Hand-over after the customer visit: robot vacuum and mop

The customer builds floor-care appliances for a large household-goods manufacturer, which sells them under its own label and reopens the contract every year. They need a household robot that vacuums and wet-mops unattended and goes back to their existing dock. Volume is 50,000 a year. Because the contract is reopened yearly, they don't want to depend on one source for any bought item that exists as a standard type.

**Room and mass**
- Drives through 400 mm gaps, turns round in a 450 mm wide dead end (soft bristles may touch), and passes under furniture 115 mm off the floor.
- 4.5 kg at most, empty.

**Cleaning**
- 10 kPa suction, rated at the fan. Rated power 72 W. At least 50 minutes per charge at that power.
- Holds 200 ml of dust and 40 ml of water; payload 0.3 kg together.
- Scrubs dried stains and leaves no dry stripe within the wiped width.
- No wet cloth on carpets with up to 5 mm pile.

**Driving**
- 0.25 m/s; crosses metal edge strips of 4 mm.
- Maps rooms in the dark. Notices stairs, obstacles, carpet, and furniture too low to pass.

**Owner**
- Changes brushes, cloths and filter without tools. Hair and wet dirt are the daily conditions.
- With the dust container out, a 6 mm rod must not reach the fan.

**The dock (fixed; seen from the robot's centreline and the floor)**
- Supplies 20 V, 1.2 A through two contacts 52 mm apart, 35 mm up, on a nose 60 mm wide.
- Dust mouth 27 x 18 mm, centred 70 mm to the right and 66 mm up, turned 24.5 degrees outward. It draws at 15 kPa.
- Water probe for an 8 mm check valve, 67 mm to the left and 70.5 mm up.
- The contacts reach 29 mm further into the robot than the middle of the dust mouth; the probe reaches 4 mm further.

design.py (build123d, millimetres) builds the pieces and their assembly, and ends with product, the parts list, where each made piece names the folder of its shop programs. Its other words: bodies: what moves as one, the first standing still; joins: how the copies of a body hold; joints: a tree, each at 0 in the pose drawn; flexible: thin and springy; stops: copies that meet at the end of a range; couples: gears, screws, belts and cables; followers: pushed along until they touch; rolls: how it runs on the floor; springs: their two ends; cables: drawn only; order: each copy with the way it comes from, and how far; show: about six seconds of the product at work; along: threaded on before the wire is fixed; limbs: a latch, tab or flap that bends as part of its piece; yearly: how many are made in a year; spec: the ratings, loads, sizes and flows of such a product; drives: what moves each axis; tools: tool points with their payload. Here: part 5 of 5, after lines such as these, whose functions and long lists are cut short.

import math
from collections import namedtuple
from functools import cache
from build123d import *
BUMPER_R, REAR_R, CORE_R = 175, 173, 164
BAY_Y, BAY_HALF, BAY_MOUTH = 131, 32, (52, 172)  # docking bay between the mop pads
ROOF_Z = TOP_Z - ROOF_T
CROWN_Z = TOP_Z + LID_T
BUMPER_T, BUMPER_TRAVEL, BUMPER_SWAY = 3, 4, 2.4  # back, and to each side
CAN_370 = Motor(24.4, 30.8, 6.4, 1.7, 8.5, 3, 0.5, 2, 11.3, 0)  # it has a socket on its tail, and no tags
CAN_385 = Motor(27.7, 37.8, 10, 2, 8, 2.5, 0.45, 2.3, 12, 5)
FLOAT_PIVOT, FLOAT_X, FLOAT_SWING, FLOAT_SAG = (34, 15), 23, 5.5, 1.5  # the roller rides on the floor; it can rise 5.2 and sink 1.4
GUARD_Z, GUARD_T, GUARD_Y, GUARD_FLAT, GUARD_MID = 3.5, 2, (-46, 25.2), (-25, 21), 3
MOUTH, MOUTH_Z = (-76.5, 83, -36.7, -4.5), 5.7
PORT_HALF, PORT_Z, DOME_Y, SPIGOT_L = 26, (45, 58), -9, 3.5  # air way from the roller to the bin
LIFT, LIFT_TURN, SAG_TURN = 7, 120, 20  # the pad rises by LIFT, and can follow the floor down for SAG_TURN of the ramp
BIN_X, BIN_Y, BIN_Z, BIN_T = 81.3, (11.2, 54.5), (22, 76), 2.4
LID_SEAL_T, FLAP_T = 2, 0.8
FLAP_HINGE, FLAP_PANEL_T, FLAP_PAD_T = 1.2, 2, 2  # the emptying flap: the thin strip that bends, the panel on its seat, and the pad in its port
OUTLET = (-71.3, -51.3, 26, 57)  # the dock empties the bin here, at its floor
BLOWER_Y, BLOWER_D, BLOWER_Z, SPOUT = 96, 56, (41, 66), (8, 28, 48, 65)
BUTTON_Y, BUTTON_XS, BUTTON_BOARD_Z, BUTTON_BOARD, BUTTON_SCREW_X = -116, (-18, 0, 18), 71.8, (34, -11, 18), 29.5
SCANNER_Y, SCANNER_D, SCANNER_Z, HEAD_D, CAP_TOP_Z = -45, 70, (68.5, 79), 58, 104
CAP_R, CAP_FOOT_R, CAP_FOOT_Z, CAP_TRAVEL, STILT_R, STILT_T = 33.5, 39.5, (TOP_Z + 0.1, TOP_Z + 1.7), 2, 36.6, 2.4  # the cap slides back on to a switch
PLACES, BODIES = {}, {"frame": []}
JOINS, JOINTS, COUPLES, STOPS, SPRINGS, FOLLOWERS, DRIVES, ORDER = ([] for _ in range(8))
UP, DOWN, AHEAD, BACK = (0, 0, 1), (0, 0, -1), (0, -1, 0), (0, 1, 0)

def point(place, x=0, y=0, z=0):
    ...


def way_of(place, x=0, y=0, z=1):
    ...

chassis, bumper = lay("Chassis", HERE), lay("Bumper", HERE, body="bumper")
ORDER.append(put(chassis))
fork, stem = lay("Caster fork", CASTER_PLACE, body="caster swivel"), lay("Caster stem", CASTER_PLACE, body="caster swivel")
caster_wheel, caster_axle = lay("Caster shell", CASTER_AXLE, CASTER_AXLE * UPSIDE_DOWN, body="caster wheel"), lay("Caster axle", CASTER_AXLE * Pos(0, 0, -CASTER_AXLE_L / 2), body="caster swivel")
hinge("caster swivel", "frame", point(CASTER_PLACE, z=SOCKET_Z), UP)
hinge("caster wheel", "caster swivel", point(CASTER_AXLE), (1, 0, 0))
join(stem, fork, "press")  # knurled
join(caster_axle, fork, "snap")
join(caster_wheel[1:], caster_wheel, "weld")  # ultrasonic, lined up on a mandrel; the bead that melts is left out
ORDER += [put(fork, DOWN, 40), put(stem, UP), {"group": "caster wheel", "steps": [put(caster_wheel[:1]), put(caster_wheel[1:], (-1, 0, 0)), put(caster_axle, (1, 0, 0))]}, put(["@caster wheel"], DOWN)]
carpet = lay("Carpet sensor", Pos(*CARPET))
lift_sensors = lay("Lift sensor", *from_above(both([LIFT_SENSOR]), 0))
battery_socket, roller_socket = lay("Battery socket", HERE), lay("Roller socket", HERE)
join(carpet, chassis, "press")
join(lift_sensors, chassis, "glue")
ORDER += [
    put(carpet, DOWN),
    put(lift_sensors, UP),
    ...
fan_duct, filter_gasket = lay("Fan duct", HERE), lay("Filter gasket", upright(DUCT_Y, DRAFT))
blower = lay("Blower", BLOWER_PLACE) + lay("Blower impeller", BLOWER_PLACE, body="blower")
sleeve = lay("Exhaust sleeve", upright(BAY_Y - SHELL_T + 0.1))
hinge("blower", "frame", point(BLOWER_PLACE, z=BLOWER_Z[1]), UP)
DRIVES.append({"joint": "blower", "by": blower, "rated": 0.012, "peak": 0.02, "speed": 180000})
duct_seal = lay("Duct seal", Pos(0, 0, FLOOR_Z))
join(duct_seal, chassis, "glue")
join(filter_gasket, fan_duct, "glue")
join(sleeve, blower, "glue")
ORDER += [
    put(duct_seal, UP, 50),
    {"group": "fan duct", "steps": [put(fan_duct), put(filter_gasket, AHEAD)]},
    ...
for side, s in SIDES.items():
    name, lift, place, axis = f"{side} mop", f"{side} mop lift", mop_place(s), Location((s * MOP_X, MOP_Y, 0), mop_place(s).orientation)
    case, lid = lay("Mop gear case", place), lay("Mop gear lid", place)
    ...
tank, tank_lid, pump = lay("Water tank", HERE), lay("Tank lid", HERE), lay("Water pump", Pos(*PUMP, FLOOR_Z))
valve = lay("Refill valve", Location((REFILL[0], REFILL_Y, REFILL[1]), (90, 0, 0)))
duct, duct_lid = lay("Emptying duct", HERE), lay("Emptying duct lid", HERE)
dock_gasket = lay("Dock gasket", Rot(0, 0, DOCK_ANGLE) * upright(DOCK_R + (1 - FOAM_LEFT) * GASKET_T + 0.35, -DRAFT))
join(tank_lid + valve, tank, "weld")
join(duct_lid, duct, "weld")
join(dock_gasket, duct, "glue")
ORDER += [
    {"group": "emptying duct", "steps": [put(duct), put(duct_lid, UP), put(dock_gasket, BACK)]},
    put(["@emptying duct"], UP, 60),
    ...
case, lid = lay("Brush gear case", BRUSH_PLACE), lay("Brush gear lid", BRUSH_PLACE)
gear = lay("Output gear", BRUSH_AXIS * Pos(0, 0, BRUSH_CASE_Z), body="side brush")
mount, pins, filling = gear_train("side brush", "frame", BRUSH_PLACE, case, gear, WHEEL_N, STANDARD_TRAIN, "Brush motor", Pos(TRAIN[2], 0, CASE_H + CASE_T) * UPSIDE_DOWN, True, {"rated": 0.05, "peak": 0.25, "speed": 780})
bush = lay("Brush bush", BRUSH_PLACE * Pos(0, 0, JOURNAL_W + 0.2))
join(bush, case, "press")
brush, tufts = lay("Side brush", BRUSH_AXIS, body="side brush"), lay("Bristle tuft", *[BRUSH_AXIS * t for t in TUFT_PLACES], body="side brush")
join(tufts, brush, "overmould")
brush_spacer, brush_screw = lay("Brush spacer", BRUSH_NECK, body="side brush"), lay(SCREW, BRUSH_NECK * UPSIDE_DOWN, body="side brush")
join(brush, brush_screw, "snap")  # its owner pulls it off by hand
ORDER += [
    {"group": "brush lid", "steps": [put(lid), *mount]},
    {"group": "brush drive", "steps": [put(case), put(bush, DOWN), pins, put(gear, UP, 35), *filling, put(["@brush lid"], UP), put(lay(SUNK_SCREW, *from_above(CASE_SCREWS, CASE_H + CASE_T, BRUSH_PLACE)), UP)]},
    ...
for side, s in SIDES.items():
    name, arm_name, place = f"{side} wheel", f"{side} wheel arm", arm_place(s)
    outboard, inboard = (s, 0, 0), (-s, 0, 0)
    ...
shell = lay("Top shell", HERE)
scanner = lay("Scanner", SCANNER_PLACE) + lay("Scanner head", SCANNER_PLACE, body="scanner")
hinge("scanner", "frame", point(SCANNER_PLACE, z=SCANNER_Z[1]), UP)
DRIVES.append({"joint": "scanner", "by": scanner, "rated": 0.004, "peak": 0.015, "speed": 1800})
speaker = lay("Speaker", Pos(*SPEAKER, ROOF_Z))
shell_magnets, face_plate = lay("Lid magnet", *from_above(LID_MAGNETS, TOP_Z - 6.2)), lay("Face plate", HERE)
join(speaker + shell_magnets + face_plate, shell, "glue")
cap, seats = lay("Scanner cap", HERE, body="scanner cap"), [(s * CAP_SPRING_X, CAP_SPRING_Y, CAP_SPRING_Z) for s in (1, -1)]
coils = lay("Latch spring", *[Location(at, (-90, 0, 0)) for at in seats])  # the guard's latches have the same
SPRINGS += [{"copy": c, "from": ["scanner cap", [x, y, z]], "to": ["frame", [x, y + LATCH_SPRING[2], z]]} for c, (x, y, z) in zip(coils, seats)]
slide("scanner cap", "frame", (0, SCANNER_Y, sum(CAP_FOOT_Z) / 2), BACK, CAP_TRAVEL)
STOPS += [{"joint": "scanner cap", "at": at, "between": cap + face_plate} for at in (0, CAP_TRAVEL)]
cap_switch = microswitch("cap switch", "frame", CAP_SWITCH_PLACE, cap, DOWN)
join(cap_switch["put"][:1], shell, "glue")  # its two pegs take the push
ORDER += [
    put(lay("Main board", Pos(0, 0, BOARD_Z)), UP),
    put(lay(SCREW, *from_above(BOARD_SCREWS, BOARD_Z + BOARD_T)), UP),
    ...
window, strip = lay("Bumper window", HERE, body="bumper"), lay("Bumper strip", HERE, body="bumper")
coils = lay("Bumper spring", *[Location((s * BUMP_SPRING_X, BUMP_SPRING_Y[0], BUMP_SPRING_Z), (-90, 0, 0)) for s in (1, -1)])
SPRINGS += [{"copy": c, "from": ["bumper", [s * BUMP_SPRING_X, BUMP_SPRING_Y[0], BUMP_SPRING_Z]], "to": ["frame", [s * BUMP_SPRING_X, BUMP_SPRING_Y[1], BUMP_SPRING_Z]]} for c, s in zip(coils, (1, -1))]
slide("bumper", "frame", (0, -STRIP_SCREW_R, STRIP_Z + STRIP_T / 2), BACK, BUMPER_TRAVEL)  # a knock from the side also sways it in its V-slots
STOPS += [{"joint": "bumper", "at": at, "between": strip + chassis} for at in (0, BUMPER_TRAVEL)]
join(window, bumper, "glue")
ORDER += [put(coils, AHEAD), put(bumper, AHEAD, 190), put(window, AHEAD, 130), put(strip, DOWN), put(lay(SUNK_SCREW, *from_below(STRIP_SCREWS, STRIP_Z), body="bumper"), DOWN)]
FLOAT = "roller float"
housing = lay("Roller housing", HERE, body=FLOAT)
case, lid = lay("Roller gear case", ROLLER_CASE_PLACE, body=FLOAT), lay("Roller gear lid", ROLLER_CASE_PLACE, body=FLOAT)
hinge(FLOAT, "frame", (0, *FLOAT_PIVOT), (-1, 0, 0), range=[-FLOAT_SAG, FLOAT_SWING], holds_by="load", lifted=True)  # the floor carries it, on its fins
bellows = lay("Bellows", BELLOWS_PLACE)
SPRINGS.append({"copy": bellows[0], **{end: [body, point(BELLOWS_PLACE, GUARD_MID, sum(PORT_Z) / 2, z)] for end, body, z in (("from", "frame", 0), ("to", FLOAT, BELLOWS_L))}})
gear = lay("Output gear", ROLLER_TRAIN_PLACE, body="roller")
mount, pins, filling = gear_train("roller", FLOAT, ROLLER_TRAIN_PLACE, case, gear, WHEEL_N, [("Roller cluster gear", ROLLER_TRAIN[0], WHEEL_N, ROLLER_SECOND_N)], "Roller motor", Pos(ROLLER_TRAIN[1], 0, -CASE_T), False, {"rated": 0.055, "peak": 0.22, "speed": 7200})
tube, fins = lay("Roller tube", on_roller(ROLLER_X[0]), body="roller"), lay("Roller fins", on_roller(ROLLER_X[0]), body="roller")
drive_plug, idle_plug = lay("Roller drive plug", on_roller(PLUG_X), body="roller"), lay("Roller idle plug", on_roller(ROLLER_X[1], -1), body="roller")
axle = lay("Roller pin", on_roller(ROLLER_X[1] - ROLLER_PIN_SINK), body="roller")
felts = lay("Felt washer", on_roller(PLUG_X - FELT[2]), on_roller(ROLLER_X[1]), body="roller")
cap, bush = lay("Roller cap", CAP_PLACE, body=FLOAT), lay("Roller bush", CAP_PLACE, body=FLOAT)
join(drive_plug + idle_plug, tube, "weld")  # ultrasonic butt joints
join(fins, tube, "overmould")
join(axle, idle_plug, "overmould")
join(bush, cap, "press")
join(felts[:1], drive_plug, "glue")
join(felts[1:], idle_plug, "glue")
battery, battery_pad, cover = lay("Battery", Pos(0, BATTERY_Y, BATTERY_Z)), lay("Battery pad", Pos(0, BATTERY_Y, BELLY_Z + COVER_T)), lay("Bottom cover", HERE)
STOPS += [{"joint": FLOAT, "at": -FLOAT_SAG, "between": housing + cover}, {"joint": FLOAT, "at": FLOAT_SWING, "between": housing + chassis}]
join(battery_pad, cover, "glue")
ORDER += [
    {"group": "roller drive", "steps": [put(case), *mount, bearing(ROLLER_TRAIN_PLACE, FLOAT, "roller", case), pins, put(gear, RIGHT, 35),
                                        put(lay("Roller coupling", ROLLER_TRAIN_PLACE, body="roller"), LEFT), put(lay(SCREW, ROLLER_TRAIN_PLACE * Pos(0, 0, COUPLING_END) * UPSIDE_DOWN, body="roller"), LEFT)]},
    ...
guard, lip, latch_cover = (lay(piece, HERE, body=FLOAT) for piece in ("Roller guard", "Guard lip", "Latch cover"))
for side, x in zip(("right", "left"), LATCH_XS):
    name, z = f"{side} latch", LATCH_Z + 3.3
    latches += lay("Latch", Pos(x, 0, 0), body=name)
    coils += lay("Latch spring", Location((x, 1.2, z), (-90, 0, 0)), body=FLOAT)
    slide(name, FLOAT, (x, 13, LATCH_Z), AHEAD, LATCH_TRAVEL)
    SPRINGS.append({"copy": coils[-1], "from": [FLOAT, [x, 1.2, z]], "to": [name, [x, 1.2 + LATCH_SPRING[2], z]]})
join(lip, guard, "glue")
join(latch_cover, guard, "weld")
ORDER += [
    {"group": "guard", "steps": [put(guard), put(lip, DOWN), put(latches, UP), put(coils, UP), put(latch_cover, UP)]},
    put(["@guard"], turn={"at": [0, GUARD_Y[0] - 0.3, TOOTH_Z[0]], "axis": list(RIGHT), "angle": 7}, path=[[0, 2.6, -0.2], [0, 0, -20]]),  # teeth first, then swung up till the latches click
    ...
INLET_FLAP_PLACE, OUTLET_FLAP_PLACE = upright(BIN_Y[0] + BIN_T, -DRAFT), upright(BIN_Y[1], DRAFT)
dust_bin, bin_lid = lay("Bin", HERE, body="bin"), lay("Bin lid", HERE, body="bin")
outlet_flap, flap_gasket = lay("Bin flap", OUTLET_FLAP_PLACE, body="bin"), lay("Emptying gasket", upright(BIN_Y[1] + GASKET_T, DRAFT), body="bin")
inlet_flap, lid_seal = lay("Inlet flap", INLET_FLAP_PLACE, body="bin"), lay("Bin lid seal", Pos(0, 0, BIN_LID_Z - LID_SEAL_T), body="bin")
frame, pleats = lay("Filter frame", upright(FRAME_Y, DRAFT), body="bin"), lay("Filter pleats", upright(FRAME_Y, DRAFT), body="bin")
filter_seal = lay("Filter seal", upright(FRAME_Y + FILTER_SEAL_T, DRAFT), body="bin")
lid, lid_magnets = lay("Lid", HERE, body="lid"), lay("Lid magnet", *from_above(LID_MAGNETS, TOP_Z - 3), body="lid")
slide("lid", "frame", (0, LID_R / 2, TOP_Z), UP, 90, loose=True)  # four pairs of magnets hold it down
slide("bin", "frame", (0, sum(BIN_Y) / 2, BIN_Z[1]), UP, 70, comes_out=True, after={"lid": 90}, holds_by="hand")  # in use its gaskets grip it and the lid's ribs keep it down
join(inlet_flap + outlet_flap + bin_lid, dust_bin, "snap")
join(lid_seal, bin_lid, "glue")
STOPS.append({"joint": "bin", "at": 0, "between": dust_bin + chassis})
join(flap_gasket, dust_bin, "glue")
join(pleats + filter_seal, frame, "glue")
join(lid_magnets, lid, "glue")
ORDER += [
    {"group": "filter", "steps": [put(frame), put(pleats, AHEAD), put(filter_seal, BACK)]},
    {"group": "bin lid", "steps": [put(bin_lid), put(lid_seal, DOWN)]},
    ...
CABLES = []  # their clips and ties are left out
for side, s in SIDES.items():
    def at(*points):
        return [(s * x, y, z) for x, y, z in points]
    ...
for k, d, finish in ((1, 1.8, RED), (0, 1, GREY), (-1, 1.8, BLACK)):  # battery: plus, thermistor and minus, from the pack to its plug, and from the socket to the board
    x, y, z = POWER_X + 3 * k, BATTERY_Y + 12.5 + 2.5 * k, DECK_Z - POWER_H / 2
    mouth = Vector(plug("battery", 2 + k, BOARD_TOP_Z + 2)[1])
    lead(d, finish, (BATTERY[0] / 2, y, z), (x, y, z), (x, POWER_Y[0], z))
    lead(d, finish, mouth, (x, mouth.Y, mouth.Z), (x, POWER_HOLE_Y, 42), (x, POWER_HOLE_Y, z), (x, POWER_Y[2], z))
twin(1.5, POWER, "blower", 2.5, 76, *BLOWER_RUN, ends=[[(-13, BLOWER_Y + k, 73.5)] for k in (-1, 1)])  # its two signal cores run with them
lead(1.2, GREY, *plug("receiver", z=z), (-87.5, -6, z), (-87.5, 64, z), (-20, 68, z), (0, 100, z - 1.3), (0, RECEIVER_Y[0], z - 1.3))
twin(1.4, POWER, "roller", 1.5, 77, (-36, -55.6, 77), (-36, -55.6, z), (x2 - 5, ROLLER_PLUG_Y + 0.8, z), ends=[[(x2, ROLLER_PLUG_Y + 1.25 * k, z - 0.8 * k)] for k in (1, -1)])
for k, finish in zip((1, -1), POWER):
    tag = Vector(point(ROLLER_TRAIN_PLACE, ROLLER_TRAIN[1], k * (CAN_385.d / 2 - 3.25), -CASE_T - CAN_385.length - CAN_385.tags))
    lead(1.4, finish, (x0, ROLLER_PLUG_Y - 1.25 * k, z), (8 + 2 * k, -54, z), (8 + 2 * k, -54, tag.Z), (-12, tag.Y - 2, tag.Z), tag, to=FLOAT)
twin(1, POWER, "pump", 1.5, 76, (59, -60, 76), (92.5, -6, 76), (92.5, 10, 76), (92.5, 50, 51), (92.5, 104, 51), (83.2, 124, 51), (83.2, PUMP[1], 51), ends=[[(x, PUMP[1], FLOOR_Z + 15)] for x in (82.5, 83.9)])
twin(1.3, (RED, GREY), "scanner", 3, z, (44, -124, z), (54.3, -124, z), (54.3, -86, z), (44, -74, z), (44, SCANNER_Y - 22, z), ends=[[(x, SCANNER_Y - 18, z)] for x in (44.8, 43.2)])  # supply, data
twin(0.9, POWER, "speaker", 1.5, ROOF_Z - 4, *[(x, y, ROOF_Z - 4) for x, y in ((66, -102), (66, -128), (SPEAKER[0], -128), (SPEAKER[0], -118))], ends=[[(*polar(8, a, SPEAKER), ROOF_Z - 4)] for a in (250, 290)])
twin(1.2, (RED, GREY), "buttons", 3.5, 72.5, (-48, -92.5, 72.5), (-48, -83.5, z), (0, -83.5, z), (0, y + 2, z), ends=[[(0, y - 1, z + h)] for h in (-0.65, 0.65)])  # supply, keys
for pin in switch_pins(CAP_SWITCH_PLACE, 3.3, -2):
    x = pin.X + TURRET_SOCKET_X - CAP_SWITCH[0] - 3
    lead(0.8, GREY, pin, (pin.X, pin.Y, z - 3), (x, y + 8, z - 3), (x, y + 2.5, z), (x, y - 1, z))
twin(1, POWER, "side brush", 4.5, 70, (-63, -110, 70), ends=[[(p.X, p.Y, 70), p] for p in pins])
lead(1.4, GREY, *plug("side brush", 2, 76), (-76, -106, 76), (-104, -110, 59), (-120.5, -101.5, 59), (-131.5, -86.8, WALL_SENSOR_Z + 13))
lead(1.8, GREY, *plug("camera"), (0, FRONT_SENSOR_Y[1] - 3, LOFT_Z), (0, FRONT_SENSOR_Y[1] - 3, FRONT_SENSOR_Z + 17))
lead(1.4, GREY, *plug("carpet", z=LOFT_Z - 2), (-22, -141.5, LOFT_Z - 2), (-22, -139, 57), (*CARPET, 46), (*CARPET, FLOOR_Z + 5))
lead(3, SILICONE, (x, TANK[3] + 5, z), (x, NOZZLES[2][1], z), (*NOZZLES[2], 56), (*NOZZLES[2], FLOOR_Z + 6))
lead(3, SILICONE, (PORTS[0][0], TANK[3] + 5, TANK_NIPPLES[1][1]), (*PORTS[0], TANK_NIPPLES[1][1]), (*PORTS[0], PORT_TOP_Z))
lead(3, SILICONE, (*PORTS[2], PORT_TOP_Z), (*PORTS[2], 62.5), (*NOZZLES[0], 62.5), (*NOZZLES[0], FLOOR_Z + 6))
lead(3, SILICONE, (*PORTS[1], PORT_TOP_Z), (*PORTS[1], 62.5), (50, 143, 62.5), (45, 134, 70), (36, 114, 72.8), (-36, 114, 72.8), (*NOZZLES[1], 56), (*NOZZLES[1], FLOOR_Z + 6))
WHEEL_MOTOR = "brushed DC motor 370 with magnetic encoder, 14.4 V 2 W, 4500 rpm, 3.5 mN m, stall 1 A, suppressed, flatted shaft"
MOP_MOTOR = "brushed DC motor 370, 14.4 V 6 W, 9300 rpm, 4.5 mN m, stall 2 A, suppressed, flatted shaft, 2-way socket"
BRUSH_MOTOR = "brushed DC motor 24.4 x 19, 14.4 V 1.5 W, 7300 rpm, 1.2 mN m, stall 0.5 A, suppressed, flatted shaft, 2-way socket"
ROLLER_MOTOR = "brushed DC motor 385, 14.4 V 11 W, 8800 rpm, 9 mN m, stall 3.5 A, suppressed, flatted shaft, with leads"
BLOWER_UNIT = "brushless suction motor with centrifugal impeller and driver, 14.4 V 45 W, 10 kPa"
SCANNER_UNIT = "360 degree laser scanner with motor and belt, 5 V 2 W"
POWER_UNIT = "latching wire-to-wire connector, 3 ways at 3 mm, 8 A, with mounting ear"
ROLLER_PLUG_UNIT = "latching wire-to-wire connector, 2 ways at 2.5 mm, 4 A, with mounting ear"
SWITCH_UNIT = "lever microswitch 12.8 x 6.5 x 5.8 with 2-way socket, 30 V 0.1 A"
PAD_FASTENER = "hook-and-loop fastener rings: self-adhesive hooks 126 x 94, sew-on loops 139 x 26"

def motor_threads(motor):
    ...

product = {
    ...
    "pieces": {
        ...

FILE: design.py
        "Bin lid seal": {"folder": "bin_lid_seal", "material": "foam", "finish": "black foam"},
        "Filter frame": {"folder": "filter_frame", "material": "ABS", "finish": "#4a4a48 plastic"},
        "Bellows": {"folder": "bellows", "material": "silicone", "finish": "black rubber"},
        "Fan duct": {"folder": "fan_duct", "material": "ABS", "finish": "#2a2a2d plastic"},
        "Filter gasket": {"folder": "filter_gasket", "material": "foam", "finish": "black foam"},
        "Filter seal": {"folder": "filter_seal", "material": "foam", "finish": "black foam"},
        "Duct seal": {"folder": "duct_seal", "material": "foam", "finish": "black foam"},
        "Blower boot": {"folder": "blower_boot", "material": "rubber EPDM", "finish": "black rubber"},
        "Blower clamp": {"folder": "blower_clamp", "material": "ABS", "finish": "grey plastic"},
        "Exhaust sleeve": {"folder": "exhaust_sleeve", "material": "rubber EPDM", "finish": "black rubber"},
        "Emptying duct": {"folder": "emptying_duct", "material": "ABS", "finish": "#2a2a2d plastic"},
        "Emptying duct lid": {"folder": "emptying_duct_lid", "material": "ABS", "finish": "#2a2a2d plastic"},
        "Dock gasket": {"folder": "dock_gasket", "material": "foam", "finish": "black foam"},
        "Emptying gasket": {"folder": "emptying_gasket", "material": "foam", "finish": "black foam"},
        "Water tank": {"folder": "water_tank", "material": "PP", "finish": "#dfe6ea plastic"},
        "Tank lid": {"folder": "tank_lid", "material": "PP", "finish": "#dfe6ea plastic"},
        "Main board": {"folder": "main_board", "material": "FR4", "finish": "green plastic"},
        "Button board": {"folder": "button_board", "material": "FR4", "finish": "green plastic"},
        "Charging contact": {"folder": "charging_contact", "material": "brass C260", "finish": "nickel"},
        "Battery pad": {"folder": "battery_pad", "material": "foam", "finish": "black foam"},
        "Bumper spring": {"folder": "bumper_spring", "material": "stainless steel 304", "finish": "stainless steel"},
        "Wheel motor": {"bought": WHEEL_MOTOR, "material": "steel", "finish": "zinc steel", "grams": 54, "threads": motor_threads(CAN_370)},
        "Wheel motor shaft": {"bought": WHEEL_MOTOR, "material": "steel", "finish": "steel", "grams": 2},
        "Mop motor": {"bought": MOP_MOTOR, "material": "steel", "finish": "zinc steel", "grams": 50, "threads": motor_threads(CAN_370)},
        "Mop motor shaft": {"bought": MOP_MOTOR, "material": "steel", "finish": "steel", "grams": 1},
        "Brush motor": {"bought": BRUSH_MOTOR, "material": "steel", "finish": "zinc steel", "grams": 28, "threads": motor_threads(CAN_370)},
        "Brush motor shaft": {"bought": BRUSH_MOTOR, "material": "steel", "finish": "steel", "grams": 1},
        "Roller motor": {"bought": ROLLER_MOTOR, "material": "steel", "finish": "zinc steel", "grams": 75, "threads": motor_threads(CAN_385)},
        "Roller motor shaft": {"bought": ROLLER_MOTOR, "material": "steel", "finish": "steel", "grams": 1},
        "Blower": {"bought": BLOWER_UNIT, "material": "PC", "finish": "black plastic", "grams": 135},
        "Blower impeller": {"bought": BLOWER_UNIT, "material": "PC", "finish": "grey plastic", "grams": 35},
        "Scanner": {"bought": SCANNER_UNIT, "material": "PC", "finish": "black plastic", "grams": 110},
        "Scanner head": {"bought": SCANNER_UNIT, "material": "PC", "finish": "black plastic", "grams": 55},
        "Battery": {"bought": "lithium-ion battery pack 4S2P 18650, 14.4 V 5200 mAh, with protection board and thermistor", "material": "PVC", "finish": "#2456b0 plastic", "grams": 410},
        "Battery socket": {"bought": POWER_UNIT, "material": "PA6", "finish": "black plastic", "grams": 1},
        "Battery plug": {"bought": POWER_UNIT, "material": "PA6", "finish": "black plastic", "grams": 0.7},
        "Roller socket": {"bought": ROLLER_PLUG_UNIT, "material": "PA6", "finish": "black plastic", "grams": 0.6},
        "Roller plug": {"bought": ROLLER_PLUG_UNIT, "material": "PA6", "finish": "black plastic", "grams": 0.4},
        "Water pump": {"bought": "micro peristaltic water pump with motor, two outlets, 5 V 1 W", "material": "PP", "finish": "grey plastic", "grams": 22},
        "Refill valve": {"bought": "cartridge check valve 8 x 12 with coned probe seal", "material": "PP", "finish": "grey plastic", "grams": 1},
        "Filter pleats": {"bought": "pleated E11 filter pack 88 x 44 x 8", "material": "paper", "finish": "white paper", "grams": 5},
        "Cliff sensor": {"bought": "infrared cliff sensor module 3.3 V", "material": "PC", "finish": "#08080a plastic", "grams": 4},
        "Carpet sensor": {"bought": "ultrasonic carpet sensor 300 kHz 3.3 V, in rubber sleeve", "material": "rubber", "finish": "black rubber", "grams": 4},
        "Front sensor": {"bought": "infrared camera module with dock receivers, 5 V 0.8 W", "material": "PC", "finish": "black plastic", "grams": 12},
        "Dock receiver": {"bought": "infrared dock receiver module, two eyes, 38 kHz, 3.3 V", "material": "PC", "finish": "black plastic", "grams": 2},
        "Wall sensor": {"bought": "infrared wall distance sensor 3.3 V", "material": "PC", "finish": "black plastic", "grams": 2},
        "Lift sensor": {"bought": "reflective optical sensor 3.3 V", "material": "PC", "finish": "black plastic", "grams": 0.3},
        "Microswitch": {"bought": SWITCH_UNIT, "material": "pbt", "finish": "black plastic", "grams": 0.5},
        "Microswitch lever": {"bought": SWITCH_UNIT, "material": "stainless steel 301", "finish": "stainless steel", "grams": 0.1},
        "Speaker": {"bought": "mylar cone speaker 28 mm, 8 ohm, 1 W", "material": "steel", "finish": "zinc steel", "grams": 6},
        "Bristle tuft": {"bought": "nylon bristle bundle 55 mm", "material": "PA6", "finish": "black plastic", "grams": 0.2, "flexible": True},
        "Pad loops": {"bought": PAD_FASTENER, "material": "fabric", "finish": "#b4b4b4 fabric", "grams": 4},
        "Disc hooks": {"bought": PAD_FASTENER, "material": "PA6", "finish": "black plastic", "grams": 1.5},
        "Bearing outer ring": {"bought": "BEARING 688"},
        "Bearing inner ring": {"bought": "BEARING 688"},
        "Brush bush": {"bought": "sintered bronze bush 8 x 12 x 8", "material": "sintered bronze", "finish": "bronze", "grams": 3.3},
        "Mop bush": {"bought": "sintered bronze bush 14 x 18 x 6", "material": "sintered bronze", "finish": "bronze", "grams": 4},
        "Roller bush": {"bought": "sintered bronze bush 3 x 6 x 6", "material": "sintered bronze", "finish": "bronze", "grams": 0.8},
        "Mop seal": {"bought": "rotary shaft lip seal 10 x 18 x 3, NBR", "material": "rubber NBR", "finish": "black rubber", "grams": 1},
        "Mop clutch": {"bought": "drawn cup roller clutch HF0406, 4 x 8 x 6, knurled cup, 0.34 N m", "material": "steel", "finish": "steel", "grams": 1},
        "Mop magnet": {"bought": "MAGNET 5x3"},
        "Lid magnet": {"bought": "MAGNET 6x3"},
        "Gear pin": {"bought": "needle roller DIN 5402 2 x 15.8", "material": "bearing steel 100Cr6", "finish": "steel", "grams": 0.4},
        "Pivot pin": {"bought": "ISO2338 3x50"},
        "Caster axle": {"bought": "ISO2338 3x30"},
        "Roller pin": {"bought": "ISO2338 3x18"},
        "Mop washer": {"bought": "large washer 3.2 x 13 x 0.8, stainless", "material": "stainless steel 304", "finish": "stainless steel", "grams": 0.8},
        "Brush spacer": {"bought": "turned spacer 3.2 x 4.5 x 1.5, stainless", "material": "stainless steel 304", "finish": "stainless steel", "grams": 0.1},
        "Mop screw": {"bought": "ISO7045 M3x8 with locking patch", "material": "stainless steel 304", "finish": "stainless steel"},
        "Motor screw": {"bought": "ISO7045 M3x5 with locking patch"},
        "Roller motor screw": {"bought": "ISO7045 M2.5x5 with locking patch"},
        "Screw 2.9x8": {"bought": "TAPPING 2.9x8"},
        "Bright screw": {"bought": "TAPPING 2.9x8", "finish": "nickel"},
        "Black screw": {"bought": "TAPPING 2.9x8", "finish": "blackened steel"},
        "Screw 2.2x6.5": {"bought": "TAPPING 2.2x6.5"},
        "Countersunk screw": {"bought": "countersunk thread-forming screw 2.2 x 6.5", "material": "steel", "finish": "blackened steel", "grams": 0.2, "threads": [{"male": True, "d": 2.2, "pitch": -1, "from": [0, 0, -1], "to": [0, 0, -6.5]}]},
    },
    "bodies": BODIES,
    "joins": JOINS,
    "joints": JOINTS,
    "stops": STOPS,
    "couples": COUPLES,
    "followers": FOLLOWERS,
    "springs": SPRINGS,

    "limbs": [{"name": name, "of": "Keypad-1", "box": [[x - 6.2, -6.2, ROOF_Z - 3.5], [x + 6.2, 6.2, CROWN_Z + 1]], "at": [x, BUTTON_Y + 10, ROOF_Z - 0.5], "axis": [1, 0, 0], "range": [0, 3.5]}
              for name, x in zip(("spot key", "start key", "home key"), BUTTON_XS)] + [
        {"name": "inlet flap", "of": inlet_flap[0], "box": [[-40, 0, -2], [40, PORT_Z[1] + 2, 0.5]], "at": point(INLET_FLAP_PLACE, GUARD_MID, PORT_Z[1] + 2, -FLAP_T / 2), "axis": [1, 0, 0], "range": [0, 70]},
        {"name": "emptying flap", "of": outlet_flap[0], "box": [[OUTLET[0], 0, -FLAP_PANEL_T - 0.5], [0, 80, FLAP_PAD_T + 0.5]], "at": point(OUTLET_FLAP_PLACE, OUTLET[0], sum(OUTLET[2:]) / 2, -FLAP_T / 2), "axis": way_of(OUTLET_FLAP_PLACE, y=1, z=0), "range": [0, 40]}],
    "drives": DRIVES,
    "tools": [{"on": dust_bin[0], "at": [0, sum(BIN_Y) / 2, BIN_Z[0] + 20], "payload_kg": 0.3}],  # dust, and the tank's water too
    "rolls": {"along": list(AHEAD), "wheels": [["left wheel", "Tyre-1"], ["right wheel", "Tyre-2"], ["caster wheel", *caster_wheel]]},
    # Rails: VBAT, the pack (own protection board, plug under the deck), 14.4 V 7 A behind fuse F1. VM, VBAT through stop switch Q1, 6 A.
    #   SYS, 1 A, by diodes from the dock and from power latch Q5, which the start key closes and U1 holds; switched off, the robot takes under 0.1 mA.
    #   5 V 3 A from SYS by buck U4. 3.3 V 0.8 A from U5.
    #   The dock's 20 V 1.2 A comes by the two contacts and the "rear" sockets to charger U14, which needs neither the pack nor U1: 1 A, then 16.8 V.
    # Wheel motors: DRV8870 bridges U7, U8 on VM, held to 0.53 A (0.5 N m at the wheel); their encoders and the drop switches go to controller U1; all by the "wheel" sockets.
    # Mop motors: DRV8870 U9, U10 on VM, held to 0.65 A (0.32 N m at the pad); their lift sensors go to U1; "rear" sockets.
    # Side brush motor: DRV8870 U11 on VM, 0.7 A; "side brush" socket, with the wall sensor. Roller motor: DRV8870 U12 on VM, 3 A; "roller" socket, and a plug under the deck.
    # Blower: its own driver on VM, 3.1 A, speed set and read by U1; "blower" socket. Pump: Q3 on 5 V, 0.2 A; "pump" socket.
    # Cliff sensors: U1's analogue inputs, by the "front", "wheel" and "rear" sockets. Bumper switches: U1, "front" sockets. Carpet sensor: U1, "carpet" socket.
    # Dock receiver: U1, "receiver" socket. Scanner cap's switch: U1, by the button board and the "buttons" socket.
    # Scanner (5 V 0.4 A), camera (5 V 0.2 A) and speaker (amplifier U13): processor U2, each by the socket of its name.
    # Stop: any key ("buttons" socket) makes U1 open Q1, which cuts every drive; watchdog U6 does so if U1 hangs. There is no brake.
    "cables": CABLES,
    "order": ORDER,
    "show": [
        {"move": {"roll": 300, "side brush": 1080, "roller": -2160, "left mop": 720, "right mop": -720, "scanner": 1440, "blower": 3600}, "seconds": 3, "steady": True},
        {"move": {"bumper": BUMPER_TRAVEL, "scanner cap": CAP_TRAVEL}, "seconds": 0.4},
        {"move": {"bumper": 0, "scanner cap": 0, "roll": 200, "left mop": 720 - LIFT_TURN, "right mop": LIFT_TURN - 720, "left mop lift": LIFT_TURN, "right mop lift": LIFT_TURN, FLOAT: FLOAT_SWING / 2, "side brush": 1440, "scanner": 2160}, "seconds": 1.3},
        {"move": {"left mop": 720, "right mop": -720, "left mop lift": 0, "right mop lift": 0, FLOAT: 0, "side brush": 1800, "scanner": 2880}, "seconds": 1.3},
    ],
    "spec": {"size": [2 * BUMPER_R, None, CAP_TOP_Z], "grams": 3930, "volts": 14.4, "watts": 72,
             "flows": [{"of": "air", "in": [GUARD_MID, MOUTH[2] + 1, GUARD_Z + 3], "out": [sum(SPOUT[:2]) / 2, BAY_Y - 5, sum(SPOUT[2:]) / 2], "open": {"inlet flap": 70}}]},
}
